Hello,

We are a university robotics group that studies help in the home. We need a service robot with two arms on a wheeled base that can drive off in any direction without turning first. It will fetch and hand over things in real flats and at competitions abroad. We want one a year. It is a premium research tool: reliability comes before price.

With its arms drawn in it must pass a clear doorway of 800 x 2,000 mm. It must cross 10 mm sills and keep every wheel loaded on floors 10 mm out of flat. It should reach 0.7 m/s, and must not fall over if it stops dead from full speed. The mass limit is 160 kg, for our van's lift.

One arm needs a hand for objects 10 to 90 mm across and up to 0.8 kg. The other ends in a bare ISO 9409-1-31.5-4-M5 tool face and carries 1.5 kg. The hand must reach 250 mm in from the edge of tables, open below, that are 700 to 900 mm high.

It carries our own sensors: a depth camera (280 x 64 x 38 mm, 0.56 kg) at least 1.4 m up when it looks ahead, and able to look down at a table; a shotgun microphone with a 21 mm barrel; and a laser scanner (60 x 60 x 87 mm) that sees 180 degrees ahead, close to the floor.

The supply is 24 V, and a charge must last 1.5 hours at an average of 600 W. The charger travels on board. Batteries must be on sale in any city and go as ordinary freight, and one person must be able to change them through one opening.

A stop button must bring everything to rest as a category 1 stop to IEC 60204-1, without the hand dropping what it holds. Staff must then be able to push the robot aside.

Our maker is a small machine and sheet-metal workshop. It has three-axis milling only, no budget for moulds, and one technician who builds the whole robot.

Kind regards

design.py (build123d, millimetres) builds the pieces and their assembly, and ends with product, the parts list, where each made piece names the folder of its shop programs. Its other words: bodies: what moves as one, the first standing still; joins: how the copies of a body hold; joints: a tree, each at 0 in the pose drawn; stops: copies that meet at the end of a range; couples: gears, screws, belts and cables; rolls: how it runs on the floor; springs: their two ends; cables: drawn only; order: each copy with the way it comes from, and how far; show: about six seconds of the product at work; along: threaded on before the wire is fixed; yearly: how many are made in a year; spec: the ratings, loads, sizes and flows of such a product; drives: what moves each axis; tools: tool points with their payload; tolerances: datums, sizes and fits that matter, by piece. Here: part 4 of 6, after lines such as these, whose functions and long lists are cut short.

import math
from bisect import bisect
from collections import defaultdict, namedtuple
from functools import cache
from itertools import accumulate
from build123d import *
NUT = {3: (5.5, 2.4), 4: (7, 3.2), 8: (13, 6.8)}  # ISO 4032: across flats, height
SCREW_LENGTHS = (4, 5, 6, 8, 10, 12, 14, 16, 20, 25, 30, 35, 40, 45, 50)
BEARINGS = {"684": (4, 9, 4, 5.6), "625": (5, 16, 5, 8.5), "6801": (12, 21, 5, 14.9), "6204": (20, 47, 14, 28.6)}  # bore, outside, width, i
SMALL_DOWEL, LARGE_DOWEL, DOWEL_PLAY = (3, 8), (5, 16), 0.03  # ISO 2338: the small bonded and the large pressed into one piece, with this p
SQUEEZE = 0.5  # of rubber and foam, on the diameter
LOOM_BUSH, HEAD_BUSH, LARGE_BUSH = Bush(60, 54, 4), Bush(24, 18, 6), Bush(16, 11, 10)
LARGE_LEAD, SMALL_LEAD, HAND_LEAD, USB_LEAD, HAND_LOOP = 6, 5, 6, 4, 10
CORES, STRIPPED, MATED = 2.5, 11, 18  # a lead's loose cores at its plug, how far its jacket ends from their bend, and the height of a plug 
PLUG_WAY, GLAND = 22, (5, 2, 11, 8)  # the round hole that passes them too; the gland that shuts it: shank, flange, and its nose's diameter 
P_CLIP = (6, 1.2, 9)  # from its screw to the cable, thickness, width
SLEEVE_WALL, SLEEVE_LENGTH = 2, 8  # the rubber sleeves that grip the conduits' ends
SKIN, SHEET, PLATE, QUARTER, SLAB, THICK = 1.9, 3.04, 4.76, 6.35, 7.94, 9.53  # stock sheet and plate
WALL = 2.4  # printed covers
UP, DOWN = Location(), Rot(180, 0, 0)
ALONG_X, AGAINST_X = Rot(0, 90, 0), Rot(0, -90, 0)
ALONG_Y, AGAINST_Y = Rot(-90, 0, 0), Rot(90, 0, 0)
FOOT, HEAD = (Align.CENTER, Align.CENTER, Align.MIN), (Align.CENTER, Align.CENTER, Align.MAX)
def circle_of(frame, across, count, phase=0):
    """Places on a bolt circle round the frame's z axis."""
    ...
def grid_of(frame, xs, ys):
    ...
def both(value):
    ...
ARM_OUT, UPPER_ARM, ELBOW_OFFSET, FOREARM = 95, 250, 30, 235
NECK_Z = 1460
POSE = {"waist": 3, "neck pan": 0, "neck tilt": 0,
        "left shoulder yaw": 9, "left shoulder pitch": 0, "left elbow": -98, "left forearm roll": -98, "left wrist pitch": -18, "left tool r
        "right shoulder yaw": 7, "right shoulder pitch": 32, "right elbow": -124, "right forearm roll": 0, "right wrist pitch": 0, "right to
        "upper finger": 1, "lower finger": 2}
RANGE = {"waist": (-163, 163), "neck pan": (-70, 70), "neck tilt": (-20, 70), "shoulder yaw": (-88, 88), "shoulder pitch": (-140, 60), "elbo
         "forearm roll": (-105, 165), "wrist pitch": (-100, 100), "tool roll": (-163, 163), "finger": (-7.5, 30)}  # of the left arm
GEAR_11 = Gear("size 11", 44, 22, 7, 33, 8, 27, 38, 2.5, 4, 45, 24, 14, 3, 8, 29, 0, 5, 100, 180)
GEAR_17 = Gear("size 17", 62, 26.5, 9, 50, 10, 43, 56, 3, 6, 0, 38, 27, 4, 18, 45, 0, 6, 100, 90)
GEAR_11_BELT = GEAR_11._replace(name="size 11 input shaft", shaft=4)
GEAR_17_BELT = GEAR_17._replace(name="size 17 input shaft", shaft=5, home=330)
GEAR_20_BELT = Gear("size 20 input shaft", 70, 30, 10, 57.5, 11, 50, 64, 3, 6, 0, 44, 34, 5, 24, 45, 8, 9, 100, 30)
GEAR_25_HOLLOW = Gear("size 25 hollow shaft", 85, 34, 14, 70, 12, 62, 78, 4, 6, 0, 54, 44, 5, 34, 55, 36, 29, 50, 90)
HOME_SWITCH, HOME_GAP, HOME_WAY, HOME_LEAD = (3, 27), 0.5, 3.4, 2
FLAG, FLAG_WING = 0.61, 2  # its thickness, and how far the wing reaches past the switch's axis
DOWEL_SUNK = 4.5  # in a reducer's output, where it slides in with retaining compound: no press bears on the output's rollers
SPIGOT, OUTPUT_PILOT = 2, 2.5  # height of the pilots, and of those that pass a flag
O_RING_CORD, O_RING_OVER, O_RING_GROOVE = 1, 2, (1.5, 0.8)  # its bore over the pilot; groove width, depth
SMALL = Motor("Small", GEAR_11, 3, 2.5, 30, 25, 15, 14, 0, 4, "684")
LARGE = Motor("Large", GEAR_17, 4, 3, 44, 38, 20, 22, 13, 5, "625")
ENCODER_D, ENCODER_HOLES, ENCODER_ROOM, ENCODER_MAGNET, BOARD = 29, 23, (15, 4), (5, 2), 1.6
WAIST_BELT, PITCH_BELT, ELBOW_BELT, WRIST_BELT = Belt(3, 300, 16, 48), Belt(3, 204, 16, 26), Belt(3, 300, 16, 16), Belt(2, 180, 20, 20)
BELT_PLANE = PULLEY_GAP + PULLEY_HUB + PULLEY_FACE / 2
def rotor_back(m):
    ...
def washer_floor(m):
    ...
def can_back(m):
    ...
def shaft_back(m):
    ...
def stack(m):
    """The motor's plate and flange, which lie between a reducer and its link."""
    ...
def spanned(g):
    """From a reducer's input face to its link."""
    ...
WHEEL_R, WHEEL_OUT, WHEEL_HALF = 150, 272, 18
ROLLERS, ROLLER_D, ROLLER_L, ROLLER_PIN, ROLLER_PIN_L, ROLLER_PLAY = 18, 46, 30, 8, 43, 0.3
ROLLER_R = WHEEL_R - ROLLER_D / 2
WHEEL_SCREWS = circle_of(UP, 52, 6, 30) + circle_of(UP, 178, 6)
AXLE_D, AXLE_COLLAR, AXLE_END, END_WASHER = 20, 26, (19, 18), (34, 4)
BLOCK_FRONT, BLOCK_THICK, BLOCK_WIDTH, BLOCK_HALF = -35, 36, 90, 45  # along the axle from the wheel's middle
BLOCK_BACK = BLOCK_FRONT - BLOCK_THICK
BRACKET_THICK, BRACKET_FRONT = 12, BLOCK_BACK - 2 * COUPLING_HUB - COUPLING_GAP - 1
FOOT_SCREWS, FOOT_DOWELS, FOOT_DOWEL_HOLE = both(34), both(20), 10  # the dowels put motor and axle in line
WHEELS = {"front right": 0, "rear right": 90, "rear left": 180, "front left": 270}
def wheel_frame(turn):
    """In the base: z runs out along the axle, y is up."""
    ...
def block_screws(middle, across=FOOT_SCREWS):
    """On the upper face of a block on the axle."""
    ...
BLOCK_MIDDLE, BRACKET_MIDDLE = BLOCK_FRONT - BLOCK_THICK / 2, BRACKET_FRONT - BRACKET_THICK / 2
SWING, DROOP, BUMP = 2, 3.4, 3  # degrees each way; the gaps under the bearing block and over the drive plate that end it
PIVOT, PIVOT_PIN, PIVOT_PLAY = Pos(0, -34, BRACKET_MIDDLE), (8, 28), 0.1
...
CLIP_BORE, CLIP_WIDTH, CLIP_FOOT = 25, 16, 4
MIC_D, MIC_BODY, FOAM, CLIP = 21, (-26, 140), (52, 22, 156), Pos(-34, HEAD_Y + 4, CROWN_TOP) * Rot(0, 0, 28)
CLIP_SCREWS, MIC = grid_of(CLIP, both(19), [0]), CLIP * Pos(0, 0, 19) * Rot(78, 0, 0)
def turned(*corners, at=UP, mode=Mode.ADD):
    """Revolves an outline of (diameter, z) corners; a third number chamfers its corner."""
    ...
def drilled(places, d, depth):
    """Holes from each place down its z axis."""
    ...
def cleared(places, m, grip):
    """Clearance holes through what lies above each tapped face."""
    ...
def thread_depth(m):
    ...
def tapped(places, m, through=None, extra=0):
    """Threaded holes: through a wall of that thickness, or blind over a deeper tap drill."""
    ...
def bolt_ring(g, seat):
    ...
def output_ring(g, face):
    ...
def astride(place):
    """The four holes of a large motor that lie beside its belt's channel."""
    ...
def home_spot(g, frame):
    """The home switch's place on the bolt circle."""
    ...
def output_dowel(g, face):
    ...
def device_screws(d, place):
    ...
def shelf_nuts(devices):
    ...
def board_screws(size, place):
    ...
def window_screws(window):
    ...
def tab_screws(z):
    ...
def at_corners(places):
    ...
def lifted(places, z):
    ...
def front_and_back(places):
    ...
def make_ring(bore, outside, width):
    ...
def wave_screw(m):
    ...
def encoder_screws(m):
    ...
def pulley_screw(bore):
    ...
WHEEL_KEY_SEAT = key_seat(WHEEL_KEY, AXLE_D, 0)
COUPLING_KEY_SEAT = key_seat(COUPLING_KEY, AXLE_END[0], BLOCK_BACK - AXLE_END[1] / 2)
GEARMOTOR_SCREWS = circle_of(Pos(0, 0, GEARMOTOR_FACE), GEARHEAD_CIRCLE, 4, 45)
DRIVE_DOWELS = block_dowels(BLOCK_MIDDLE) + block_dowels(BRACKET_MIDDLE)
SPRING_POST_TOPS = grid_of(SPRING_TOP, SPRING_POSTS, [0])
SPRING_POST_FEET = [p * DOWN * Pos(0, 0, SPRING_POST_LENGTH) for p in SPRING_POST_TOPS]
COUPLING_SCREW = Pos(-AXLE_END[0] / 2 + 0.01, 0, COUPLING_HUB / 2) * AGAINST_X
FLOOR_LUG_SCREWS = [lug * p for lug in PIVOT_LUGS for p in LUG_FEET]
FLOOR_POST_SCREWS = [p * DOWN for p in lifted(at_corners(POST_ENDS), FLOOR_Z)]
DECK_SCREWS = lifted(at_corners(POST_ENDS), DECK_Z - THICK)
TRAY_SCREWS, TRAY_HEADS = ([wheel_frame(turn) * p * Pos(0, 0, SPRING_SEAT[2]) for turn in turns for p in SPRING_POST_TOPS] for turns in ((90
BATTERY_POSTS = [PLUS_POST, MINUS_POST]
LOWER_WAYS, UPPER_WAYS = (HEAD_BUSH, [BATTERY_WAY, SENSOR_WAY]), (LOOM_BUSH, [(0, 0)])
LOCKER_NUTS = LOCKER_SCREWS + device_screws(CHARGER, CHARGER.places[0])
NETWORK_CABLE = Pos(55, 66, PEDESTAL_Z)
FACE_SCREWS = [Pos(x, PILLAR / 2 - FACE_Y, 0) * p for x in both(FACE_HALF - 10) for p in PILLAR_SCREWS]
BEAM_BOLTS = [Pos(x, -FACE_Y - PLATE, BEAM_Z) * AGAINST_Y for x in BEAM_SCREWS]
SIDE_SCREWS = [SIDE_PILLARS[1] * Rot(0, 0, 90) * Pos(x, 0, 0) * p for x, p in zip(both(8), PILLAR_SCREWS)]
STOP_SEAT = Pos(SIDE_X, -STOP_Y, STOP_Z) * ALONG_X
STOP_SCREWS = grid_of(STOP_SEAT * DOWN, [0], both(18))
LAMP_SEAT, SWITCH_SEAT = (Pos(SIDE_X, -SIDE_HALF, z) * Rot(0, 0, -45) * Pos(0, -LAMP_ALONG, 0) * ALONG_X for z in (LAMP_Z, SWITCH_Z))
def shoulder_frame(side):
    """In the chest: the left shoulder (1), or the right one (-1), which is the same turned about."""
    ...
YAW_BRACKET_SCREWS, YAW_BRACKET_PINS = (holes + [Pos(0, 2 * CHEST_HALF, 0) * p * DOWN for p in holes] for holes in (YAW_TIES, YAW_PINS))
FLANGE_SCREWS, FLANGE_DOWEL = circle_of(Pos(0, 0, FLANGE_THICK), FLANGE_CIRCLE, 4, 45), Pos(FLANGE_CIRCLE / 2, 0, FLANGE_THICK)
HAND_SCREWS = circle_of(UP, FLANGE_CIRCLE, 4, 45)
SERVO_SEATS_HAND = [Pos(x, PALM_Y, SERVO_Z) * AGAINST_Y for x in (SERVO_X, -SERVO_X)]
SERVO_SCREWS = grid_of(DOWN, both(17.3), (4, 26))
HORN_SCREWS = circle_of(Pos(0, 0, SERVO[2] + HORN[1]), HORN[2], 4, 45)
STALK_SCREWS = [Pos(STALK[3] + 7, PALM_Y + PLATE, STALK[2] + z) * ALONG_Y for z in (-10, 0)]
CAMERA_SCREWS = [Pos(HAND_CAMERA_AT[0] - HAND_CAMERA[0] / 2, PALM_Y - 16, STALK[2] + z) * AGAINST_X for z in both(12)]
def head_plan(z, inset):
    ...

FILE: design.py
def eye_screws(eye):
    return grid_of(eye * DOWN, [0], both(10))


HEAD_CABLE = HEAD_FLOOR * Pos(-8, 48, 0)


def make_head_plate():
    with BuildPart() as plate:
        extrude(head_plan(HEAD_Z, 0), PLATE)
        drilled([HEAD_CABLE], HEAD_BUSH.hole, PLATE)
        drilled(lifted(MAST_SCREWS, VISOR_Z[0] - MAST_TOP), 7, PLATE)  # for the driver
        cleared(CRADLE_SCREWS, 4, PLATE)
        cleared([KINECT_SEAT * p for p in KINECT_SCREWS] + [p * Pos(0, 0, -PLATE) for p in CROWN_SCREWS] + [p for eye in EYES for p in eye_screws(eye)], 3, PLATE)
        tapped(VISOR_SCREWS + CHIN_SCREWS, 3, PLATE)
        tapped(device_screws(HEAD_HUB, HEAD_HUB.places[0]), 4, PLATE)
    return plate.part


def make_visor():
    low, top = VISOR_Z
    with BuildPart() as visor:
        extrude(head_plan(low, 0), top - low)
        extrude(head_plan(low, WALL), top - low, mode=Mode.SUBTRACT)
        with Locations(*(p * Pos(0, math.copysign(2, p.position.Y - HEAD_Y), 0) for p in VISOR_SCREWS)):
            Box(14, 17, VISOR_TAB, align=FOOT)
        cleared(VISOR_SCREWS, 3, VISOR_TAB)
        drilled([Pos(x, HEAD_Y - HEAD_PLAN[1] / 2, EYE_Z) * AGAINST_Y for x in both(EYE_X)], EYE_D, 30)
    return visor.part


def make_crown():
    """A low dome on two posts that reach down to the head plate."""
    low = VISOR_Z[1]
    with BuildPart() as crown:
        loft([head_plan(low + z, inset) for inset, z in CROWN])
        room = loft([head_plan(low + z - WALL, inset + WALL + 1) for inset, z in CROWN], mode=Mode.PRIVATE)
        bosses = [p * Solid.make_cylinder(5, CROWN_TOP) for p in CROWN_SCREWS] + [p * DOWN * Solid.make_cylinder(5, 9) for p in CLIP_SCREWS]
        add(room.cut(*bosses), mode=Mode.SUBTRACT)
        with Locations(*CROWN_SCREWS):
            Cylinder(4.5, low + 1 - VISOR_Z[0], align=FOOT)
        drilled([p * DOWN for p in CROWN_SCREWS] + CLIP_SCREWS, 4, 7)
    return crown.part


def make_chin():
    inset, low = CHIN
    with BuildPart() as chin:
        loft([head_plan(low, inset), head_plan(HEAD_Z, 1)])
        room = loft([head_plan(low + WALL, inset + WALL), head_plan(HEAD_Z, 1 + WALL)], mode=Mode.PRIVATE)
        add(room.cut(*(p * Solid.make_cylinder(4.8, HEAD_Z - low) for p in CHIN_SCREWS)), mode=Mode.SUBTRACT)
        with Locations((0, CHIN_GAP[1], low)):
            Box(CHIN_GAP[0], HEAD_PLAN[1], HEAD_Z - low, align=(Align.CENTER, Align.MAX, Align.MIN), mode=Mode.SUBTRACT)
        cleared(CHIN_SCREWS, 3, WALL)
        drilled([p * Pos(0, 0, HEAD_Z - low) for p in CHIN_SCREWS], 6.4, HEAD_Z - low - WALL)
    return chin.part


def make_eye_camera():
    wide, deep, high = EYE_CAMERA
    with BuildPart() as camera:
        Box(wide, deep, high, align=FOOT)
        turned((0, 0), (EYE_D - 3, 0), (EYE_D - 3, 26, 1), (14, 26), (0, 24), at=Pos(0, -deep / 2, EYE_Z - VISOR_Z[0]) * AGAINST_Y)
        drilled(eye_screws(UP), 3, thread_depth(3))
    return camera.part


def make_microphone_clip():
    """A ring on a foot; a rubber sleeve in it grips the microphone's barrel."""
    with BuildPart() as clip:
        with BuildSketch(Plane(CLIP)):
            RectangleRounded(48, 16, 5)
        extrude(amount=CLIP_FOOT)
        with Locations(CLIP):
            Box(16, 14, 10, align=FOOT)
        with Locations(MIC):
            Cylinder(CLIP_BORE / 2 + 3, CLIP_WIDTH)
        drilled([MIC * Pos(0, 0, CLIP_WIDTH)], CLIP_BORE, 2 * CLIP_WIDTH)
        cleared(CLIP_SCREWS, 3, CLIP_FOOT)
    return clip.part


def make_microphone_sleeve():
    return make_ring(MIC_D - SQUEEZE, CLIP_BORE + SQUEEZE, CLIP_WIDTH)


def make_microphone():
    with BuildPart() as microphone:
        turned((0, MIC_BODY[0]), (MIC_D, MIC_BODY[0], 1), (MIC_D, MIC_BODY[1], 1), (0, MIC_BODY[1]))
    return microphone.part


def make_windscreen():
    d, start, end = FOAM
    with BuildPart() as foam:
        turned((0, start), (d, start), (d, end), (0, end))
        fillet(foam.edges().filter_by(GeomType.CIRCLE), 14)
        drilled([Pos(0, 0, MIC_BODY[1])], MIC_D - SQUEEZE, MIC_BODY[1])
    return foam.part


# ================================================================ putting it together
# Each copy is entered once: its place, its body, and the step at which it goes in. A "way" is a place whose z axis points to where it comes from.
places, bodies = defaultdict(list), {"base": []}
joins, joints, stops, springs, couples, drives, order, cables = [], [], [], [], [], [], [], []
motors, switches = {}, {}  # joint: body, place and size of its motor; the place where its home switch's lead starts


def point(place):
    return [round(v, 3) for v in place.position]


def heading(place):
    return [round(v, 6) for v in Plane(place).z_dir]


def enter(piece, place, body):
    places[piece].append(place)
    name = f"{piece}-{len(places[piece])}"
    bodies.setdefault(body, []).append(name)
    return name


def bring(steps, names, way, travel):
    steps.append({"put": list(names), "from": heading(way), "travel": travel})


def fit(steps, body, piece, place, way=None, travel=120):
    name = enter(piece, place, body)
    bring(steps, [name], way or place, travel)
    return name


def bring_group(steps, name, group, way, travel=120):
    steps.append({"group": name, "steps": group})
    bring(steps, ["@" + name], way, travel)


def screw_in(steps, body, holes, m, grip, thread=None, head="Cap", sunk=False):
    """The longest stock screw that goes through the grip into no more than that much thread."""
    length = max(n for n in SCREW_LENGTHS if n <= grip + (thread or 2 * m) + 0.01)
    ways, screws = defaultdict(list), []
    for hole in holes:
        ways[tuple(round(v, 3) + 0 for v in heading(hole))].append(hole)
    for alike in ways.values():
        screws += [enter(f"{head} screw M{m:g}x{length}", hole * Pos(0, 0, grip), body) for hole in alike]
        bring(steps, screws[-len(alike):], alike[0], length + (40 if sunk or grip == WALL else 2))
    return screws


def within(frame, local):
    return [frame * p for p in local]


def hinge(name, on, moves, axis, limits=None):
    joints.append({"name": name, "type": "hinge", "on": on, "moves": moves, "at": point(axis), "axis": heading(axis)})
    if limits:
        joints[-1]["range"] = [v - POSE.get(name, 0) for v in limits]


def bearing(steps, name, place, seat, shaft, way=None):
    """seat and shaft: the bodies that carry the outer and the inner ring, which it gives."""
    rings = [enter(f"Bearing {name} {ring} ring", place, body) for ring, body in (("outer", seat), ("inner", shaft))]
    bring(steps, rings, way or place, 70)
    return rings


def set_dowel(steps, body, dowel, top, into, join="press"):
    """Goes in until its end stands at that place."""
    joins.append([fit(steps, body, "Dowel {}x{}".format(*dowel), top * Pos(0, 0, -dowel[1]), travel=dowel[1] + 14), into, join])


def set_screw(steps, body, place):
    fit(steps, body, "Set screw M3x3", place * Pos(0, 0, 3), travel=24)


def build_motor(name, m, place, host, axis):
    """A servo motor from its parts, as a group; gives its steps, its stator and its rotor."""
    steps, shaft_steps, turning = [], [], name + " rotor"
    can = fit(steps, host, f"{m.name} motor can", place)
    fit(steps, host, f"Wave washer {m.bearing}", place * Pos(0, 0, washer_floor(m)), travel=60)
    shaft = fit(shaft_steps, turning, f"{m.name} motor shaft", place)
    rotor = fit(shaft_steps, turning, f"{m.name} rotor", place)
    if m.brake:
        coil, disc = enter("Brake coil", place, host), enter("Brake disc", place, turning)
        bring(shaft_steps, [coil, disc], place * DOWN, 60)
        joins.extend([[coil, can, "glue"], [disc, rotor, "glue"]])
    _, rear = bearing(shaft_steps, m.bearing, place * Pos(0, 0, rotor_back(m) - BEARINGS[m.bearing][2]), host, turning, place * DOWN)
    held, front = bearing(shaft_steps, m.bearing, place * Pos(0, 0, -m.plate - SPIGOT), host, turning)
    bring_group(steps, turning, shaft_steps, place)
    stator = fit(steps, host, f"{m.name} stator", place)
    joins.append([held, fit(steps, host, f"{m.name} motor plate", place, travel=60), "glue"])
    cup, magnet = (fit(steps, turning, piece, place * Pos(0, 0, shaft_back(m)) * DOWN, travel=20) for piece in (f"{m.name} magnet cup", "Encoder magnet"))
    fit(steps, host, "Encoder board", place * Pos(0, 0, can_back(m)) * DOWN, travel=20)
    screw_in(steps, host, within(place, encoder_screws(m)), 2, BOARD, 3.5)
    joins.extend([[stator, can, "glue"], [rotor, shaft, "glue"], [rear, shaft, "press"], [front, shaft, "press"], [cup, shaft, "glue"], [magnet, cup, "glue"]])
    hinge(turning, host, turning, Plane(place.position, z_dir=heading(axis)).location)
    motors[name] = (host, place, m)
    return steps, stator, rotor


def build_joint(steps, name, host, link, axis, limits, g, seat, face, m, rating, belt=None):
    """Motor and reducer of one axis, mounted on the host. The face is the link's side of the output flange.
    With belt = (motor's place, belt), the motor stands beside the reducer.
    The rating is the motor's torque times the ratio at 70%; the large motor's peak is 0.48 N m, at the servo board's 8 A."""
    hinge(name, host, link, axis, limits)
    place, kind = belt[0] if belt else seat, "Reducer " + g.name
    group, stator, rotor = build_motor(name, m, place, host, axis)
    spline, cup = enter(kind + " circular spline", seat, host), enter(kind + " flexspline", face * Pos(0, 0, -spanned(g)), link)
    if belt:
        b, unit, turning = belt[1], [], name + " input"
        pinion = fit(group, name + " rotor", f"Flanged pulley {b.pinion} bore {m.shaft}", place, travel=30)
        set_screw(group, name + " rotor", place * pulley_screw(m.shaft))
        wave = enter(kind + " wave generator", seat, turning)
        bring(unit, [spline, cup, wave], seat, 60)
        wheel = fit(unit, turning, f"Pulley {b.wheel} bore {g.shaft}", seat * DOWN, travel=30)
        set_screw(unit, turning, seat * DOWN * pulley_screw(g.shaft))
        bring_group(steps, name + " reducer", unit, seat, 80)
        screw_in(steps, host, bolt_ring(g, seat), g.screw, g.ring, 5 if g.screw < 3 else 6.5)
        middle = seat * Pos(0, 0, -BELT_PLANE)
        run = Plane(middle.position, (place * Pos(0, 0, BELT_PLANE)).position - middle.position, heading(seat)).location
        band, in_channel = enter(f"Belt {b.length} on {b.wheel}", run, host), Plane(place).z_dir.dot(Plane(seat).z_dir) > 0
        bring_group(steps, name + " motor", group, place * DOWN, 80)
        screw_in(steps, host, astride(place) if in_channel else bolt_ring(m.gear, place * DOWN), m.gear.screw, stack(m), 5)
        # A belt in a channel is hung on the motor's pulley first and goes in with it; the others lie in the open.
        (group if in_channel else steps).append({"put": [band], "in_place": "threaded"})
        hinge(turning, host, turning, Plane(seat.position, z_dir=heading(axis)).location)
        couples.append({"follows": name + " rotor", "drive": turning, "between": [pinion, wheel], "belt": band})
    else:
        turning = name + " rotor"
        wave = fit(group, turning, kind + " wave generator", place, travel=30)
        set_screw(group, turning, place * wave_screw(m))
        fit(group, host, f"O-ring {g.spigot + O_RING_OVER}x{O_RING_CORD}", seat * Pos(0, 0, O_RING_GROOVE[1] / 2), travel=30)
        bring(group, [spline, cup], seat, 40)
        bring_group(steps, name + " drive", group, seat, 110)
        screw_in(steps, host, bolt_ring(g, seat * Pos(0, 0, -stack(m))), g.screw, stack(m) + g.ring)
    switches[name] = home_spot(g, seat * Pos(0, 0, g.length - HOME_GAP - HOME_SWITCH[1]))
    # The switch goes in from behind, barrel first, so that its plug passes no hole; a roll's is first laid in through the elbow's lid.
    switch, back = enter("Home switch", switches[name], host), [-v for v in heading(seat)]
    moves = [[41 * v for v in back], [-40 * v for v in heading(seat * ALONG_X)]] if name.endswith("forearm roll") else [[62 * v for v in back]]
    steps.append({"put": [switch], "path": moves})
    joins.append([switch, spline, "glue"])
    set_dowel(steps, link, SMALL_DOWEL, output_dowel(g, face * Pos(0, 0, SMALL_DOWEL[1] - DOWEL_SUNK - FLAG)), cup, "glue")
    fit(steps, link, "Home flag " + g.name.split()[1], face, travel=20)
    couples.append({"follows": turning, "drive": name, "ratio": -g.ratio, "between": [wave, cup], "unit": True})
    drives.append({"joint": name, "by": [stator, rotor], "rated": rating[0], "peak": rating[1], "speed": rating[2], "brake": bool(m.brake)})


def fit_link(steps, body, piece, place, g, face, grip, travel=120):
    """A link on a reducer's output, over its flag."""
    link = fit(steps, body, piece, place, face, travel)
    screw_in(steps, body, output_ring(g, face * Pos(0, 0, -FLAG)), g.out_screw, grip + FLAG, g.race - 1.5)
    return link


def fit_device(steps, body, piece, d, frame, thread):
    for place in within(frame, d.places):
        fit(steps, body, piece, place)
        screw_in(steps, body, device_screws(d, place), 4, DEVICE_FLANGE, thread, "Button")


def fit_board(steps, body, piece, size, place, thread):
    fit(steps, body, piece + " carrier", place, travel=40)
    fit(steps, body, piece, place * Pos(0, 0, CARRIER), travel=40)
    screw_in(steps, body, board_screws(size, place), 3, CARRIER + BOARD, thread)


def bolt_through(steps, body, holes, m, above, below, head="Cap"):
    """Screws through what lies above and below each place, with a nut behind."""
    screw_in(steps, body, holes, m, above, below + NUT[m][1] + 1.5, head)
    for hole in holes:
        fit(steps, body, f"Nut M{m}", hole * Pos(0, 0, -below) * DOWN, travel=12)


def clinch(steps, sheet, holes, thickness):
    """Self-clinching nuts, pressed in behind these holes."""
    joins.extend([fit(steps, "base", "Clinch nut M4", hole * Pos(0, 0, -thickness) * DOWN, travel=10), sheet, "press"] for hole in holes)


def fit_clinched(piece, frame, holes, thickness, way, travel=120):
    """A sheet of the base with its nuts."""
    steps = []
    sheet = fit(steps, "base", piece, frame)
    clinch(steps, sheet, within(frame, holes), thickness)
    bring_group(order, piece.lower() + " with its nuts", steps, way, travel)
    return sheet


def fit_sleeve(steps, body, d, place, cover):
    joins.append([fit(steps, body, f"Conduit sleeve {d}", place, travel=SLEEVE_LENGTH + 8), cover, "press"])


def fit_grommet(steps, body, b, place, plate):
    joins.append([fit(steps, body, f"Grommet {b.hole}", place, travel=b.length + 2), plate, "press"])


def fit_gland(steps, body, place, cover):
    joins.append([fit(steps, body, "Lead gland", place, travel=GLAND[0] + 8), cover, "press"])


def put_clip(steps, body, frame, clip):
    fit(steps, body, "P-clip" if clip.bore == HAND_LOOP else f"P-clip {clip.bore}", frame * clip.place, travel=20)


def fit_clip(steps, body, frame, clip, thread=None):
    put_clip(steps, body, frame, clip)
    screw_in(steps, body, [frame * clip.place], 3, 2 * P_CLIP[1], thread, "Button")


def fit_panel_unit(steps, piece, hole, place):
    fit(steps, "base", piece, place, travel=40)
    fit(steps, "base", f"Panel nut M{hole}", place * Pos(0, 0, -SKIN) * DOWN, travel=30)


def build_wheel_drive(wheel, frame, floor):
    """Gearmotor, coupling and axle on one swing arm, between two lugs on the floor plate; gives its plate."""
    arm, swing, unit, hub_place = wheel + " arm", wheel + " swing", [], frame * Pos(0, 0, BRACKET_FRONT + 1)
    bracket = fit(unit, arm, "Motor bracket", frame)
    for face in within(frame, PIVOT_FACES):
        set_dowel(unit, arm, PIVOT_PIN, face * Pos(0, 0, PIVOT_PIN[1] / 2), bracket)
    motor, shaft = enter("Gearmotor", frame, arm), enter("Gearmotor shaft", frame, wheel)
    bring(unit, [motor, shaft], frame * DOWN, 60)
    screw_in(unit, arm, within(frame, GEARMOTOR_SCREWS), 6, BRACKET_THICK)
    fit(unit, wheel, "Coupling hub", hub_place, travel=40)
    fit(unit, wheel, "Set screw M5x8", hub_place * COUPLING_SCREW * Pos(0, 0, 8), travel=24)
    fit(unit, wheel, "Coupling spider", hub_place, travel=30)
    steps, hub_place = [], frame * Pos(0, 0, BLOCK_BACK) * DOWN
    block, spindle = fit(steps, arm, "Bearing block", frame), []
    # The outer bearing is pressed on to the axle's collar first, and these go into the block together; the inner bearing follows from behind.
    axle = fit(spindle, wheel, "Axle", frame)
    rings = [bearing(spindle, "6204", frame * Pos(0, 0, BLOCK_FRONT - BEARINGS["6204"][2]), arm, wheel, frame * DOWN)]
    bring_group(steps, wheel + " axle", spindle, frame)
    rings.append(bearing(steps, "6204", frame * Pos(0, 0, BLOCK_BACK), arm, wheel, frame * DOWN))
    joins.extend([ring, on, "press"] for pair in rings for ring, on in zip(pair, (block, axle)))
    fit(steps, wheel, "Key 6x6x16", frame * COUPLING_KEY_SEAT, travel=60)
    fit(steps, wheel, "Coupling hub", hub_place, travel=40)
    fit(steps, wheel, "Set screw M5x8", hub_place * COUPLING_SCREW * Pos(0, 0, 8), travel=24)
    bring_group(unit, wheel + " bearing", steps, frame)
    plate = fit(unit, arm, "Drive plate", frame, UP)
    for hole in within(frame, DRIVE_DOWELS):
        set_dowel(unit, arm, LARGE_DOWEL, hole * Pos(0, 0, THICK), plate)
    screw_in(unit, arm, within(frame, block_screws(BRACKET_MIDDLE)), 6, THICK)
    screw_in(unit, arm, within(frame, block_screws(BLOCK_MIDDLE)), 8, THICK)
    for place in within(frame, PIVOT_LUGS):
        steps = []
        lug = fit(steps, "base", "Pivot lug", place)
        joins.append([fit(steps, "base", "Pivot bush", place, place * DOWN, 20), lug, "press"])
        bring_group(unit, lug + " with its bush", steps, place, 150)
    bring_group(order, wheel + " drive", unit, frame, 260)
    screw_in(order, "base", within(frame, FLOOR_LUG_SCREWS), 6, THICK)
    hinge(swing, "base", arm, frame * PIVOT * AGAINST_X, both(SWING))
    hinge(wheel, arm, wheel, frame)
    stops.append({"joint": swing, "at": -SWING, "between": [block, floor]})
    drives.append({"joint": wheel, "by": [motor, shaft], "rated": 25, "peak": 55, "speed": 360, "brake": True})
    return plate


def build_wheel_springs(wheel, frame, plate):
    """The heads of two screws centre each spring, and that of a long one between the springs is the bump stop."""
    for top in within(frame, SPRING_POST_TOPS):
        fit(order, "base", "Spring post", top)
    screw_in(order, "base", within(frame, SPRING_POST_FEET), 8, THICK)
    for foot in within(frame, SPRING_FEET):
        springs.append({"copy": fit(order, "base", "Wheel spring", foot, travel=20), "from": ["base", point(foot * Pos(0, 0, SPRING_FITTED))], "to": [wheel + " arm", point(foot)]})
    steps, stop, under = [], [], frame * SPRING_TOP * DOWN
    fit(steps, "base", "Spring seat", frame * SPRING_TOP)
    screw_in(steps, "base", grid_of(under, FOOT_SCREWS, [0]), 8, 0, 12)
    screw = fit(stop, "base", f"Cap screw M8x{BUMP_SCREW}", under * Pos(0, 0, SPRING_FITTED - BUMP - 8))
    fit(stop, "base", "Nut M8", under, under * DOWN, 30)
    bring_group(steps, wheel + " bump stop", stop, under, 30)
    bring_group(order, wheel + " spring seat", steps, UP)
    stops.append({"joint": wheel + " swing", "at": SWING, "between": [plate, screw]})


def build_wheel_drives():
    floor = fit(order, "base", "Floor plate", BASE)
    frames = {name + " wheel": BASE * wheel_frame(turn) for name, turn in WHEELS.items()}
    plates = [build_wheel_drive(wheel, frame, floor) for wheel, frame in frames.items()]
    for (wheel, frame), plate in zip(frames.items(), plates):
        build_wheel_springs(wheel, frame, plate)
    return frames


def build_wheel(wheel, frame):
    steps, rollers = [], []
    fit(steps, wheel, "Inner wheel half", frame * DOWN, frame)
    for k, spot in enumerate(circle_of(frame, 2 * ROLLER_R, ROLLERS, 180 / ROLLERS), 1):
        place, body = spot * ALONG_Y, f"{wheel} roller {k}"
        rollers.append(enter("Roller", place, body))
        bring(steps, [rollers[-1], enter("Roller pin", place, wheel)], frame, 50)
        hinge(body, wheel, body, place)
    fit(steps, wheel, "Outer wheel half", frame, travel=50)
    screw_in(steps, wheel, within(frame, WHEEL_SCREWS), 6, WHEEL_HALF, head="Button")
    fit(order, wheel, "Key 6x6x28", frame * WHEEL_KEY_SEAT, travel=30)
    bring_group(order, wheel + " whole", steps, frame)
    fit(order, wheel, "End washer", frame * Pos(0, 0, WHEEL_HALF), travel=30)
    screw_in(order, wheel, [frame * Pos(0, 0, WHEEL_HALF - 0.5)], 8, END_WASHER[1] + 0.5, head="Button")
    return rollers


def build_frame():
    screw_in(order, "base", within(BASE, lifted(TRAY_HEADS, -SPRING_SEAT[2])), 8, SPRING_SEAT[2], head="Button")
    tray = fit(order, "base", "Battery tray", BASE)
    screw_in(order, "base", within(BASE, lifted(TRAY_SCREWS, -SPRING_SEAT[2])), 8, SPRING_SEAT[2] + PLATE, head="Button")
    joins.append([fit(order, "base", "Battery liner", BASE * Pos(0, STOP_FACE, LINER_Z) * ALONG_Y, travel=30), tray, "glue"])
    for rail in within(BASE, KEEPERS):
        fit(order, "base", "Battery keeper", rail)
        screw_in(order, "base", within(rail, KEEPER_SCREWS), 4, QUARTER, 6, "Button")
    for y, seat in zip(BATTERY_YS, within(BASE, PLUG_SEATS)):
        steps, place = [], BASE * Pos(0, y, 0)
        strap = fit(steps, "base", "Battery strap", place)
        joins.append([fit(steps, "base", "Battery pad", place * Pos(STRAP_X[2] - BATTERY_PAD[0] / 2, 0, STRAP_TOP), DOWN, 160), strap, "glue"])
        bring_group(order, strap + " with its pad", steps, UP, 180)
        screw_in(order, "base", within(place, STRAP_SCREWS), 4, SHEET, 5)
        bring(order, [enter("Battery socket", seat, "base"), enter("Battery plug", seat * Pos(0, 0, BATTERY_PLUG[2]) * DOWN, "base")], UP, 40)
        screw_in(order, "base", within(seat, PLUG_SCREWS), 3, BATTERY_PLUG[2])
    for turn in CORNERS.values():
        fit(order, "base", "Post", BASE * Rot(0, 0, turn), travel=400)
    screw_in(order, "base", within(BASE, FLOOR_POST_SCREWS), 6, THICK)
    for piece, z, devices, (bush, ways) in zip(("Lower shelf", "Upper shelf"), SHELF_Z, (LOWER_DEVICES, UPPER_DEVICES), (LOWER_WAYS, UPPER_WAYS)):
        sheet = fit_clinched(piece, BASE, shelf_nuts(devices), SHEET, UP, DECK_Z - z + 40)
        screw_in(order, "base", within(BASE, at_corners(tab_screws(z))), 5, SHEET)
        for way in ways:
            fit_grommet(order, "base", bush, BASE * Pos(*way, z + SHEET), sheet)
        for name, d in devices.items():
            fit_device(order, "base", name, d, BASE, 6)
        if devices is LOWER_DEVICES:
            fit_board(order, "base", "Power board", POWER_BOARD, BASE * POWER_SEAT, 5)
    steps = []
    fit_grommet(steps, "base", LOOM_BUSH, Pos(0, 0, DECK_Z - THICK) * DOWN, fit(steps, "base", "Deck", BASE))
    bring_group(order, "deck with its grommet", steps, UP)
    screw_in(order, "base", within(BASE, DECK_SCREWS), 6, THICK)
    fit(order, "base", "Scanner bracket", UP, DOWN)
    screw_in(order, "base", NOSE_SCREWS, 6, QUARTER, THICK)


SIDES = {name: BASE * Rot(0, 0, turn) for name, turn in WHEELS.items()}
POSTS = {name: BASE * Rot(0, 0, turn) for name, turn in CORNERS.items()}


def build_panels():
    steps, side = [], SIDES["front left"]
    fit(steps, "base", "Window panel", side)
    for piece, window in (("Display", DISPLAY_WINDOW), ("Loudspeaker", SPEAKER_WINDOW)):
        fit(steps, "base", piece, side, side * ALONG_Y, 60)
        screw_in(steps, "base", within(side, window_screws(window)), 3, SKIN, 5, "Button")
    fit_panel_unit(steps, "Reset button", 16, side * Pos(RESET_AT[0], -HALF, RESET_AT[1]) * AGAINST_Y)
    bring_group(order, "window side", steps, side * AGAINST_Y)
    side = SIDES["front right"]
    fit_clinched("Band panel", side, BAND_SCREWS, SKIN, side * AGAINST_Y)
    side = SIDES["rear right"]
    fit_grommet(order, "base", LARGE_BUSH, side * LOCKER_CABLE, fit_clinched("Locker panel", side, LOCKER_NUTS, SKIN, side * AGAINST_Y))
    steps, side = [], SIDES["rear left"]
    clinch(steps, fit(steps, "base", "Fan panel", side), within(side, DOOR_SCREWS), SKIN)
    fit(steps, "base", "Fan", side * FAN_SEAT)
    bolt_through(steps, "base", within(side, FAN_SCREWS), 4, SKIN, FAN[1], "Button")
    for place in within(side, RELEASE_BUTTONS):
        fit_panel_unit(steps, "Release button", 16, place)
    bring_group(order, "fan side", steps, side * AGAINST_Y)
    for name, post in POSTS.items():
        cover = fit(order, "base", "Red corner cover" if name == "front" else "Corner cover", post, post * AGAINST_Y)
        screw_in(order, "base", within(post, PANEL_SCREWS), 4, 2 * SKIN, head="Button")
        if name == "left":
            joins.append([fit(order, "base", "Bumper", post, post * AGAINST_Y), cover, "glue"])
    side = SIDES["front right"]
    fit(order, "base", "Band", side, side * AGAINST_Y)
    screw_in(order, "base", within(side, BAND_SCREWS), 4, SKIN, 6.5, "Button")
    side = SIDES["rear right"]
    fit_device(order, "base", "Charger", CHARGER, side, 6)
    fit(order, "base", "Locker", side, side * AGAINST_Y)
    screw_in(order, "base", within(side, LOCKER_SCREWS), 4, SKIN, 6.5, "Button")
    fit(order, "base", "Laser scanner", Pos(0, SCANNER_Y, SCANNER_Z), AGAINST_Y)
    screw_in(order, "base", SCANNER_SCREWS, 3, QUARTER)
    fit(order, "base", "Castor", CASTOR_SEAT)
    screw_in(order, "base", within(CASTOR_SEAT, CASTOR_SCREWS), 6, CASTOR_FLANGE[2], QUARTER)
    for place in within(BASE, CORNER_CASTORS):
        fit(order, "base", "Castor block", place)
        fit(order, "base", "Castor", place * Pos(0, 0, CASTOR_BLOCK[1]))
        screw_in(order, "base", within(place, CASTOR_SCREWS), 6, CASTOR_BLOCK[1] + CASTOR_FLANGE[2], THICK)


def build_batteries():
    """They go in last, over the wheel, each with its fuse and leads on."""
    side, steps = SIDES["rear left"], []
    for seat in within(BASE, BATTERY_SEATS):
        group = []
        battery = fit(group, "base", "Battery", seat)
        for piece, post in zip(("Terminal fuse", "Cable lug"), within(seat, BATTERY_POSTS)):
            fit(group, "base", piece, post)
            screw, = screw_in(group, "base", [post], 6, TERMINAL_PALM, 9)
            joins.append([fit(group, "base", "Terminal cap", post, travel=30), screw, "press"])
        bring_group(order, battery + " with its terminals", group, side * AGAINST_Y, 560)
    door = fit(steps, "base", "Battery door", side)
    joins.append([fit(steps, "base", "Battery liner", side * Pos(0, -HALF, LINER_Z) * ALONG_Y, travel=30), door, "glue"])
    out = Vector(heading(side * AGAINST_Y))
    order.extend([{"group": "door with its liner", "steps": steps}, {"put": ["@door with its liner"], "path": [list(9 * out), [0, 0, 20], list(60 * out)]}])  # its foot goes behind the wheel
    screw_in(order, "base", within(side, DOOR_SCREWS), 4, SKIN, 6.5, "Button")


def fit_stop(steps, turn):
    """A stop button in its box, on one side of the pedestal."""
    seat = turn * STOP_SEAT
    button = seat * Pos(-STOP_BOX[2] / 2, 0, STOP_BOX[0] / 2 - 4) * AGAINST_X
    bring(steps, [enter("Stop box", seat, "base"), enter("Stop button", button, "base")], seat, 40)
    screw_in(steps, "base", within(turn, STOP_SCREWS), 4, SKIN)


TRUNK = Rot(0, 0, POSE["waist"])

def build_pedestal():
    steps, face = [], TRUNK * Pos(0, 0, FOOT_Z)
    fit_grommet(steps, "base", LOOM_BUSH, Pos(0, 0, SOLE_Z), fit(steps, "base", "Pedestal sole", UP))
    fit_clip(steps, "base", UP, WAIST_CLIP)
    for place in PILLARS:
        fit(steps, "base", "Pillar", place * Rot(0, 0, 180 * (place.position.Y > 0)))
    for place in SIDE_PILLARS:
        fit(steps, "base", "Pillar", place * Rot(0, 0, math.copysign(90, place.position.X)))
    screw_in(steps, "base", [p * DOWN for p in lifted(PILLARS + SIDE_PILLARS, SOLE_Z)], 8, THICK)
    bring_group(order, "pedestal foot", steps, UP)
    screw_in(order, "base", SOLE_SCREWS, 8, THICK, 11)
    steps = []
    fit(steps, "base", "Waist housing", UP)
    build_joint(steps, "waist", "base", "trunk", face, RANGE["waist"], GEAR_25_HOLLOW, WAIST_SEAT, face, LARGE, (23, 50, 130), (WAIST_MOTOR, WAIST_BELT))
    top = fit(steps, "base", "Pedestal top", UP)
    screw_in(steps, "base", WAIST_SCREWS, 6, THICK)
    fit_grommet(steps, "base", LARGE_BUSH, NETWORK_CABLE, top)
    bring_group(order, "waist drive", steps, UP)
    screw_in(order, "base", lifted(PILLARS, PILLAR_TOP), 8, THICK)
    for place in lifted(SIDE_PILLARS, PEDESTAL_Z):
        fit(order, "base", "Eye bolt", place, travel=40)
    fit_device(order, "base", "Network switch", NETWORK, UP, 6)
    for turn in front_and_back([UP]):
        steps = []
        fit(steps, "base", "Pedestal face", turn)
        fit(steps, "base", "Beam", turn, turn * AGAINST_Y)
        bolt_through(steps, "base", within(turn, BEAM_BOLTS), 8, BEAM[2], PLATE)
        bring_group(order, f"pedestal face {len(places['Beam'])}", steps, turn * AGAINST_Y)
        screw_in(order, "base", within(turn, FACE_SCREWS), 4, PLATE, head="Button")
    order.append({"put": [enter("Toe block", UP, "base")], "path": [[0, -20, 0], [0, 0, 200]]})
    screw_in(order, "base", TOE_SCREWS, 8, 10, 10)
    steps = []
    fit(steps, "base", "Lamp side", UP)
    fit_panel_unit(steps, "Warning lamp", PANEL_HOLE, LAMP_SEAT)
    fit_panel_unit(steps, "Key switch", PANEL_HOLE, SWITCH_SEAT)
    fit_stop(steps, UP)
    bring_group(order, "lamp cover", steps, ALONG_X)
    steps, left = [], Rot(0, 0, 180)
    fit(steps, "base", "Stop side", left)
    fit_stop(steps, left)
    bring_group(order, "stop cover", steps, AGAINST_X)
    screw_in(order, "base", front_and_back(SIDE_SCREWS), 4, SKIN, head="Button")


def build_trunk():
    foot = fit_link(order, "trunk", "Column foot", TRUNK, GEAR_25_HOLLOW, TRUNK * Pos(0, 0, FOOT_Z), FOOT_THICK + SPIGOT)
    joins.append([fit(order, "trunk", "Guard tube", TRUNK), foot, "glue"])
    fit(order, "trunk", "Column", TRUNK)
    screw_in(order, "trunk", within(TRUNK, COLUMN_SCREWS), 6, COLUMN_FLANGE[1], 9)
    fit(order, "trunk", "Column sleeve", TRUNK, travel=200)
    fit(order, "trunk", "Collar", TRUNK)
    foot = fit(order, "trunk", "Chest foot", TRUNK)
    screw_in(order, "trunk", within(TRUNK, CHEST_SCREWS), 5, BAND_TOP - COLUMN_TOP, 11)
    steps, back = [], TRUNK * Rot(0, 0, 180)
    fit(steps, "trunk", "Chest plate", back)
    fit_board(steps, "trunk", "Servo board", SERVO_BOARD, TRUNK * AXIAL_SEAT, PLATE)
    for clip in (LOOM_CLIP, NECK_CLIP):
        fit_clip(steps, "trunk", back, clip, PLATE)
    bring_group(order, "back plate", steps, back * AGAINST_Y)
    fit(order, "trunk", "Chest plate", TRUNK, TRUNK * AGAINST_Y)
    for hole in within(TRUNK, front_and_back(FOOT_PINS)):
        set_dowel(order, "trunk", LARGE_DOWEL, hole * Pos(0, 0, PLATE), foot)
    screw_in(order, "trunk", within(TRUNK, front_and_back(FOOT_TIES)), 5, PLATE, 8)
    for seat in within(TRUNK, front_and_back(SERVO_SEATS)):
        fit_board(order, "trunk", "Servo board", SERVO_BOARD, seat, PLATE)


def build_hand(steps, body, flange):
    hand = flange * Pos(0, 0, FLANGE_THICK)
    set_dowel(steps, body, LARGE_DOWEL, flange * FLANGE_DOWEL * Pos(0, 0, LARGE_DOWEL[1] / 2), "Tool flange-1")
    fit(steps, body, "Hand adapter", hand, travel=30)
    fit(steps, body, "Palm", hand, travel=40)
    screw_in(steps, body, within(hand, HAND_SCREWS), 5, ADAPTER + PLATE, 10.5)
    fit_clip(steps, body, hand, PALM_CLIP, PLATE)
    fit_device(steps, body, "Hand bus board", HAND_BUS, hand, PLATE)
    for name, seat, side in zip(("upper finger", "lower finger"), within(hand, SERVO_SEATS_HAND), (1, -1)):
        turned_seat = seat * Rot(0, 0, -side * POSE[name])
        servo, horn = enter("Finger servo", seat, body), enter("Servo horn", turned_seat, name)
        bring(steps, [servo, horn], seat, 80)
        screw_in(steps, body, within(seat, SERVO_SCREWS), 2.5, PLATE, 5.3)
        place = turned_seat * Pos(0, 0, SERVO[2] + HORN[1]) * (UP if side > 0 else Pos(0, 0, SLAB) * Rot(0, 180, 0))
        finger = fit(steps, name, "Finger", place, seat, 40)
        screw_in(steps, name, within(turned_seat, HORN_SCREWS), 2.5, SLAB, 4.3)
        pad = fit(steps, name, "Finger pad", place * Pos(FINGER_OFFSET, FINGER_LENGTH - PAD[0] / 2, SLAB / 2) * AGAINST_X, travel=10)
        joins.append([pad, finger, "glue"])
        hinge(name, body, name, seat * (DOWN if side > 0 else UP), RANGE["finger"])
        drives.append({"joint": name, "by": [servo, horn], "rated": 2, "peak": 6, "speed": 300})
    group = []
    fit(group, body, "Camera stalk", hand)
    fit(group, body, "Hand camera", hand, hand * ALONG_X, 30)
    screw_in(group, body, within(hand, CAMERA_SCREWS), 3, 5)
    bring_group(steps, "camera on its stalk", group, hand * ALONG_Y, 70)
    screw_in(steps, body, within(hand, STALK_SCREWS), 4, STALK[1], PLATE)


Arm = namedtuple("Arm", "shoulder block upper elbow forearm wrist flange")


def arm_frames(name, side):
    angle = lambda joint: POSE[f"{name} {joint}"]
    shoulder = TRUNK * shoulder_frame(side)
    block = shoulder * Rot(0, 0, angle("shoulder yaw"))
    upper = block * Rot(side * angle("shoulder pitch"), 0, 0)
    elbow = upper * Pos(0, 0, -UPPER_ARM) * Rot(side * angle("elbow"), 0, 0)
    forearm = elbow * Pos(ARM_OUT, side * ELBOW_OFFSET, -FOREARM) * Rot(0, 0, angle("forearm roll"))
    wrist = forearm * Rot(side * angle("wrist pitch"), 0, 0)
    flange = wrist * Rot(0, 0, 90 - 90 * side) * TOOL_SEAT * Pos(0, 0, spanned(GEAR_11)) * Rot(0, 0, angle("tool roll"))
    return Arm(shoulder, block, upper, elbow, forearm, wrist, flange)


ARMS = {"left": arm_frames("left", 1), "right": arm_frames("right", -1)}


def build_arm(name, side):
    a, steps = ARMS[name], []
    block, upper, elbow, forearm, wrist, flange = (f"{name} {link}" for link in ("shoulder", "upper arm", "elbow link", "forearm", "wrist", "flange"))
    across, back, about = ALONG_X if side > 0 else AGAINST_X, Pos(0, (side - 1) * ELBOW_OFFSET, 0), Rot(0, 0, 90 - 90 * side)

    def joint(group, title, host, link, axis, *more):
        build_joint(group, f"{name} {title}", host, link, axis, sorted(v * side for v in RANGE[title]) if title == "forearm roll" else RANGE[title], *more)

    bracket = fit(steps, "trunk", "Yaw bracket", a.shoulder)
    for clip in (ARM_CLIP, YAW_CLIPS[side]):
        fit_clip(steps, "trunk", a.shoulder, clip)
    face = a.block * Pos(0, 0, SHELF[1]) * DOWN
    joint(steps, "shoulder yaw", "trunk", block, a.shoulder, GEAR_17, a.shoulder * YAW_SEAT, face, LARGE, (15, 33, 170))
    fit_link(steps, block, "Shoulder block", a.block, GEAR_17, face, SHELF[1] - SHELF[0])
    face = a.upper * Pos(ARM_IN, 0, 0) * ALONG_X
    joint(steps, "shoulder pitch", block, upper, a.block * across, GEAR_20_BELT, a.block * PITCH_SEAT, face, LARGE, (24, 53, 130), (a.block * PITCH_MOTOR, PITCH_BELT))
    fit(steps, block, "Shoulder cover", a.block, a.block * AGAINST_X)
    put_clip(steps, block, a.block, PITCH_CLIPS[side])
    for hole in SHOULDER_COVER_SCREWS:
        clipped = (hole.position - PITCH_CLIPS[side].place.position).length < 2 * WALL
        screw_in(steps, block, [a.block * hole], 3, WALL + 2 * P_CLIP[1] * clipped, head="Button")
    fit(steps, block, "Shoulder cap", a.block, a.block * DOWN)
    screw_in(steps, block, within(a.block, SHOULDER_CAP_SCREWS), 3, 4)
    channel = fit_link(steps, upper, "Upper arm", a.upper, GEAR_20_BELT, face, ARM_WALL)
    fit_clip(steps, upper, a.upper, ELBOW_CLIP)
    outer, inner = bearing(steps, "6801", a.upper * Pos(ARM_IN + ARM_WALL - BEARINGS["6801"][2], 0, -UPPER_ARM) * ALONG_X, upper, elbow)

    group, face = [], a.elbow * Pos(ELBOW_FACE, 0, 0) * AGAINST_X * Rot(0, 0, ELBOW_FLAGS[side])
    fit(group, upper, "Arm plate", a.upper)
    joint(group, "elbow", upper, elbow, a.elbow * across, GEAR_17_BELT, a.upper * ELBOW_SEAT, face, LARGE, (15, 33, 220), (a.upper * ELBOW_MOTOR, ELBOW_BELT))
    joins.extend([[outer, channel, "press"], [inner, fit_link(group, elbow, f"{name.title()} elbow", a.elbow, GEAR_17, face, ELBOW_WEB), "press"]])
    bring_group(steps, name + " elbow drive", group, a.upper * ALONG_X)
    screw_in(steps, upper, within(a.upper, ARM_SCREWS), 3, ARM_WALL)
    fit_clip(steps, upper, a.upper, CONDUIT_CLIPS[side])
    cover = fit(steps, upper, "Arm cover", a.upper, a.upper * ALONG_X)
    fit_sleeve(steps, upper, ELBOW_CABLE, a.upper * ARM_OUTLET, cover)
    fit_gland(steps, upper, a.upper * ROLL_OUTLET, cover)
    screw_in(steps, upper, within(a.upper, ARM_COVER_SCREWS), 3, WALL)
    fit_sleeve(steps, upper, CONDUIT, a.upper * ARM_SOCKET, fit(steps, upper, "Arm cap", a.upper, a.upper * ALONG_X))
    screw_in(steps, upper, within(a.upper, ARM_CAP_SCREWS), 3, 4)

    face = a.forearm * FOREARM_FACE
    joint(steps, "forearm roll", elbow, forearm, a.forearm, GEAR_11, a.elbow * back * ROLL_SEAT, face, SMALL, (4.2, 11, 260))
    lid = fit(steps, elbow, "Elbow lid", a.elbow * back, a.elbow * ALONG_X, 10)
    screw_in(steps, elbow, within(a.elbow * back, LID_SCREWS), 3, SKIN, head="Button")
    fit_gland(steps, elbow, a.elbow * back * LID_CABLE, lid)
    fit_link(steps, forearm, "Forearm", a.forearm, GEAR_11, face, FOREARM_END)
    face = a.wrist * Pos(WRIST_FACE, 0, 0) * AGAINST_X
    joint(steps, "wrist pitch", forearm, wrist, a.forearm * across, GEAR_11_BELT, a.forearm * WRIST_SEAT, face, SMALL, (4.2, 11, 220), (a.forearm * WRIST_MOTOR, WRIST_BELT))
    fit_sleeve(steps, forearm, ELBOW_CABLE, a.forearm * FOREARM_INLET, fit(steps, forearm, "Forearm cover", a.forearm, a.forearm * ALONG_X, 40))
    screw_in(steps, forearm, within(a.forearm, FOREARM_COVER_SCREWS), 3, WALL, FOREARM_WALL)
    group = []
    fit(group, forearm, "Forearm lid", a.forearm)
    for clip in (LID_CLIP, FOREARM_CLIPS[side]):
        put_clip(group, forearm, a.forearm, clip)
        bolt_through(group, forearm, [a.forearm * clip.place * DOWN], 3, SKIN, 2 * P_CLIP[1], "Button")
    bring_group(steps, name + " lid with its clips", group, a.forearm * AGAINST_X, 60)
    screw_in(steps, forearm, within(a.forearm, FOREARM_LID_SCREWS), 2.5, SKIN)
    fit_link(steps, wrist, "Wrist", a.wrist, GEAR_11, face, WRIST_THICK, travel=50)
    joint(steps, "tool roll", wrist, flange, a.flange, GEAR_11, a.wrist * about * TOOL_DRIVE, a.flange * TOOL_TURN, SMALL, (4.2, 11, 300))
    fit(steps, wrist, "Wrist cover", a.wrist * about, a.wrist * about * AGAINST_Y, 50)
    screw_in(steps, wrist, within(a.wrist * about, WRIST_COVER_SCREWS), 3, WALL)
    fit_link(steps, flange, "Tool flange", a.flange, GEAR_11, a.flange * TOOL_TURN, FLANGE_THICK - FLANGE_RECESS[1], 50)
    fit_clip(steps, wrist, a.wrist, WRIST_CLIPS[side])
    if side > 0:
        build_hand(steps, flange, a.flange)
    bring_group(order, name + " arm", steps, a.shoulder * ALONG_X)
    for hole in within(a.shoulder, YAW_BRACKET_PINS):
        set_dowel(order, "trunk", LARGE_DOWEL, hole * Pos(0, 0, PLATE), bracket)
    screw_in(order, "trunk", within(a.shoulder, YAW_BRACKET_SCREWS), 6, PLATE)


NECK = TRUNK * Pos(0, 0, NECK_Z) * Rot(0, 0, POSE["neck pan"])
FACE = NECK * Rot(POSE["neck tilt"], 0, 0)


def build_neck():
    fit(order, "trunk", "Neck plate", TRUNK)
    screw_in(order, "trunk", within(TRUNK, front_and_back(NECK_TIES)), 4, PLATE)
    face = NECK * Pos(0, 0, YOKE_LOW)
    build_joint(order, "neck pan", "trunk", "neck", NECK, RANGE["neck pan"], GEAR_11, TRUNK * PAN_SEAT, face, SMALL, (4.2, 11, 150))
    fit_link(order, "neck", "Neck yoke", NECK, GEAR_11, face, YOKE_BASE)
    face = FACE * Pos(MAST_X, 0, 0) * ALONG_X
    build_joint(order, "neck tilt", "neck", "head", NECK * ALONG_X, RANGE["neck tilt"], GEAR_11, NECK * TILT_SEAT, face, SMALL, (4.2, 11, 300))
    fit_gland(order, "neck", NECK * NECK_GLAND, fit(order, "neck", "Neck cap", NECK, NECK * AGAINST_X, 40))
    screw_in(order, "neck", within(NECK, NECK_CAP_SCREWS), 2.5, WALL, 5.6)
    fit_link(order, "head", "Head mast", FACE, GEAR_11, face, MAST_THICK)
    for piece, turn in zip(("Chest front", "Chest back"), front_and_back([UP])):
        fit(order, "trunk", piece, TRUNK * turn, TRUNK * turn * AGAINST_Y)
        screw_in(order, "trunk", within(TRUNK * turn, CHEST_COVER_SCREWS), 3, WALL)
    for a in ARMS.values():
        fit_sleeve(order, "trunk", CONDUIT, a.shoulder * HOOD_OUTLET, fit(order, "trunk", "Shoulder hood", a.shoulder))
        screw_in(order, "trunk", within(a.shoulder, HOOD_SCREWS), 3, WALL)


def build_head():
    steps = []
    fit_grommet(steps, "head", HEAD_BUSH, FACE * HEAD_CABLE, fit(steps, "head", "Head plate", FACE))
    group = []
    fit(group, "head", "Cradle", FACE)
    fit_clip(group, "head", FACE, HEAD_CLIP, PLATE)
    bring_group(steps, "cradle with its clip", group, FACE * DOWN)
    screw_in(steps, "head", within(FACE, CRADLE_SCREWS), 4, PLATE, 5.3, "Button")
    fit_device(steps, "head", "USB hub", HEAD_HUB, FACE, 4)
    for eye in within(FACE, EYES):
        fit(steps, "head", "Eye camera", eye)
        screw_in(steps, "head", eye_screws(eye), 3, PLATE, head="Button")
    fit(steps, "head", "Chin", FACE, FACE * DOWN)
    screw_in(steps, "head", within(FACE, CHIN_SCREWS), 3, WALL, PLATE)
    fit(steps, "head", "Kinect", FACE * KINECT_SEAT)
    screw_in(steps, "head", within(FACE * KINECT_SEAT, KINECT_SCREWS), 3, PLATE, head="Button")
    bring_group(order, "head floor", steps, FACE)
    screw_in(order, "head", within(FACE, MAST_SCREWS), 5, PLATE)
    fit(order, "head", "Visor", FACE)
    screw_in(order, "head", within(FACE, VISOR_SCREWS), 3, VISOR_TAB, 4)
    steps = []
    crown = fit(steps, "head", "Crown", FACE)
    for place in within(FACE, [p * DOWN for p in CROWN_SCREWS] + CLIP_SCREWS):
        joins.append([fit(steps, "head", "Insert M3x6", place, travel=12), crown, "press"])  # knurled, and melted in with an iron
    clip = fit(steps, "head", "Microphone clip", FACE)
    screw_in(steps, "head", within(FACE, CLIP_SCREWS), 3, CLIP_FOOT, 6)
    sleeve = fit(steps, "head", "Microphone sleeve", FACE * MIC * Pos(0, 0, -CLIP_WIDTH / 2), travel=30)
    microphone = fit(steps, "head", "Microphone", FACE * MIC, travel=80)
    joins.extend([[sleeve, clip, "press"], [microphone, sleeve, "press"], [fit(steps, "head", "Windscreen", FACE * MIC, travel=150), microphone, "press"]])
    bring_group(order, "crown with microphone", steps, FACE)
    screw_in(order, "head", within(FACE, [p * DOWN for p in CROWN_SCREWS]), 3, PLATE, 5.5, "Button", sunk=True)


wheel_frames = build_wheel_drives()
build_frame()
build_pedestal()
build_panels()
tyres = {wheel: build_wheel(wheel, frame) for wheel, frame in wheel_frames.items()}
build_batteries()
build_trunk()
build_arm("left", 1)
build_arm("right", -1)
build_neck()
build_head()
HAND = ARMS["left"].flange * Pos(0, 0, FLANGE_THICK)


# ================================================================ electrics but for the conduits and loops on the arms
# Battery rail  24 V, 80 A: two 12 V batteries in series, 1.3 kWh, each with a 100 A fuse on its plus post and a plug of its own, by the breaker, which is the main switch,
#               to the power board. The 15 A charger joins ahead of the breaker by a 20 A fuse at the tap, so the robot charges while it is off.
# Drive rail    24 V, 62 A, behind the contactor: by the power board to four wheel drivers (15 A fuses); by the fuse block to each servo board on a lead of its own
#               (15 A for the two with three large motors, 10 A for the others) and to the shunt regulator, which burns what braking returns above 30 V.
# Logic rail    24 V, 20 A, on with the main switch: safety relay, torso controller and computer (5 A fuses), the 12 V converter and the hand's converter (7.5 A fuses).
# Brake rails   24 V, 1.8 A each, from the logic rail by the safety relay's delayed contacts: one for the wheels, along their CAN cable, and one for the torso's brakes
#               and home switches, along its bus. A release button feeds each while it is held, so that the stopped robot can be pushed or an arm lifted.
# Sensor rail   12 V, 12.5 A from the converter to the sensor fuse block: fan, display and loudspeaker (2 A fuses), and one lead (10 A) to the computer's sockets,
#               where it joins the cables of scanner, switch and head.
# Hand rail     12 V, 8.5 A from the hand's converter, which stays on through a stop: the two bus servos keep their grip, at their torque limit.
#               A 6 mm lead with two 1 mm2 cores and the servos' RS-485 pair loses 0.8 V at their peak; the hand camera has a USB lead of its own from the computer.
# Stop chain    two stop buttons in series, key switch, reset button and the charger's inhibit contact to the safety relay. Its RUN line falls at once at the wheel drivers, the servo boards
#               and both computers, and all axes brake by their motors; 0.7 s later it opens the contactor and both brake rails, and lights the beacon (IEC 60204-1, category 1).
#               Relays then short the torso's motors through resistors, so that the axes without a brake sink at about 30 deg/s.
# Wheels        each gearmotor with its encoder and brake on its own driver, by one 6 mm cable; a CAN line runs from the computer through the four drivers.
#               The drivers hold the base to 0.8 m/s and 1.5 m/s2: it lifts a wheel at 4 m/s2, and with the arms drawn in, a dead stop from that speed has too little energy to tip it.
#               While an arm is stretched out, the controller allows 0.7 m/s at most.
# Torso         each motor's phases, encoder, brake and home switch meet on its encoder board, and one lead goes to a servo board (three axes, 8 A peak each, with brake outputs):
#               6 mm with two 0.34 mm2 cores a phase for a large motor, 5 mm for a small one. Clock and data run as RS-422 pairs, with a driver for each axis and 120 ohms
#               at the far end; they lie with the home line under a screen of their own, and have their own plug at both ends, each with a TVS array. The home line is filtered.
#               The inner board has waist and neck, the lower outer boards shoulder and elbow, the upper ones forearm and wrist; front is left, back is right.
#               One bus runs from the torso controller through all five, in and out, with CAN, RUN, the logic rail and the brake rail; the last board's terminator is bridged.
# Zero          after power-up each axis reads its home switch, turns toward the flag's edge, and takes the motor's turn from it: first neck and wrists, then the elbows,
#               the shoulders and the waist. The encoder is absolute within that turn, and counts on through a stop.
# Looms         the leads go in with their plugs on, through holes of 22 and slots of 30 x 8; glands, grommets, sleeves and conduits are slit and go on after them.
def cable(d, finish, *legs, bend=3.6):
    """A cable along corners, each leg (body, frame, corners ...); the corners are rounded to so many diameters."""
    corners = [(body, (frame * Pos(*p)).position) for body, frame, *spots in legs for p in spots]
    runs = [b - a for (_, a), (_, b) in zip(corners, corners[1:])]
    reach = [0, *(bend * d * math.tan(math.radians(a.get_angle(b)) / 2) for a, b in zip(runs, runs[1:])), 0]
    share = [min(1, 0.98 * run.length / max(a + b, 0.01)) for run, a, b in zip(runs, reach, reach[1:])]
    through = []
    for k, (body, corner) in enumerate(corners):
        back = reach[k] * min(share[max(k - 1, 0):k + 1])
        for sign, run in ((-1, k - 1), (1, k)):
            if 0 <= run < len(runs) and (back > 0.3 or sign > 0 or k == len(runs)):
                way = runs[run].normalized()
                through.append([body, [round(v, 2) for v in corner + way * sign * back], [round(v, 4) for v in way]])
    cables.append({"d": d, "finish": finish, "through": through})


def lead(d, *legs, tails=(1, 1), signals=None):
    """A lead to plugs: from each end, so many bends are made by its loose cores, and its jacket starts after them. Its signal pairs start from a plug of their own."""
    corners = [(body, UP, tuple((frame * Pos(*p)).position)) for body, frame, *spots in legs for p in spots]
    for count, branch in zip(tails, (signals, None)):
        if count:
            (body, _, last), (_, _, onward) = corners[count:count + 2]
            cut = body, UP, tuple(Vector(last) + (Vector(onward) - last).normalized() * STRIPPED)
            cable(CORES, LEAD, *corners[:count + 1], cut)
            if branch:
                cable(CORES, LEAD, branch, cut)
            corners = [cut, *corners[count + 1:]]
        corners.reverse()
    cable(d, LEAD, *corners)


LEAD, LIVE, LOOM = "black rubber", "red rubber", "#e8741e plastic"
RUN_Z, UNDER_Z, GAP = SHELF_Z[1] - 22, SHELF_Z[0] - 22, (SHELF_HALF + HALF) / 2


def top_of(d, x=0, k=0):
    return tuple((d.places[k] * Pos(x, 0, d.height)).position)


def power_plug(spot):
    return tuple((POWER_SEAT * Pos(*spot, CARRIER + BOARD)).position)


def above(spot, z=RUN_Z):
    return (*spot[:2], z)


def hop(d, finish, start, end):
    """From the top of one thing on the lower shelf to the top of another."""
    cable(d, finish, ("base", BASE, start, above(start), above(end), end))


def wire_batteries():
    """Each battery's two leads end in its plug. The sockets lie in series, and the outer poles' leads climb to the breaker and the power board."""
    plus, minus = (PLUG_SEATS[0].position.X + x for x in PLUG_POLES)
    low, reach = BATTERY_Z + BATTERY_PLUG[2] / 2, BATTERY_PLUG[1] - PLUG_NOSE / 2
    for seat, plug in zip(BATTERY_SEATS, PLUG_SEATS):
        fuse, lug = (tuple((seat * post * Pos(x, 0, z)).position) for post, x, z in ((PLUS_POST, TERMINAL_FUSE[0] + TERMINAL_FUSE[1] / 2, 12), (MINUS_POST, LUG[1], LUG[2] / 2 - 1)))
        y = plug.position.Y + reach
        cable(8, LIVE, ("base", BASE, fuse, (plus, fuse[1], low), (plus, y, low)))
        cable(8, LEAD, ("base", BASE, lug, above(lug, low + 44), (minus, y + 40, low + 54), (minus, y + 40, low), (minus, y, low)))
    (far, near), (x, y) = (plug.position.Y - reach for plug in PLUG_SEATS), BATTERY_WAY
    cable(8, LEAD, ("base", BASE, (plus, far, low), (plus, far - 30, low), (plus + 10, far - 30, low + 90), (182, near - 50, low + 90), (minus + 10, near - 50, low), (minus, near, low)))
    breaker, inlet = top_of(BREAKER, -14), power_plug(POWER_INLETS[2])
    cable(8, LIVE, ("base", BASE, (plus, near, low), (plus, near - 30, low), (plus + 20, near - 30, UNDER_Z - 24), (x - 4, y + 2, UNDER_Z - 10), (x - 4, y + 2, RUN_Z), above(breaker), breaker))
    cable(8, LEAD, ("base", BASE, (minus, far, low), (minus, far - 28, low), (x + 16, far - 20, low + 30), (x + 4, y - 2, low + 60), (x + 4, y - 2, RUN_Z), above(inlet), inlet))
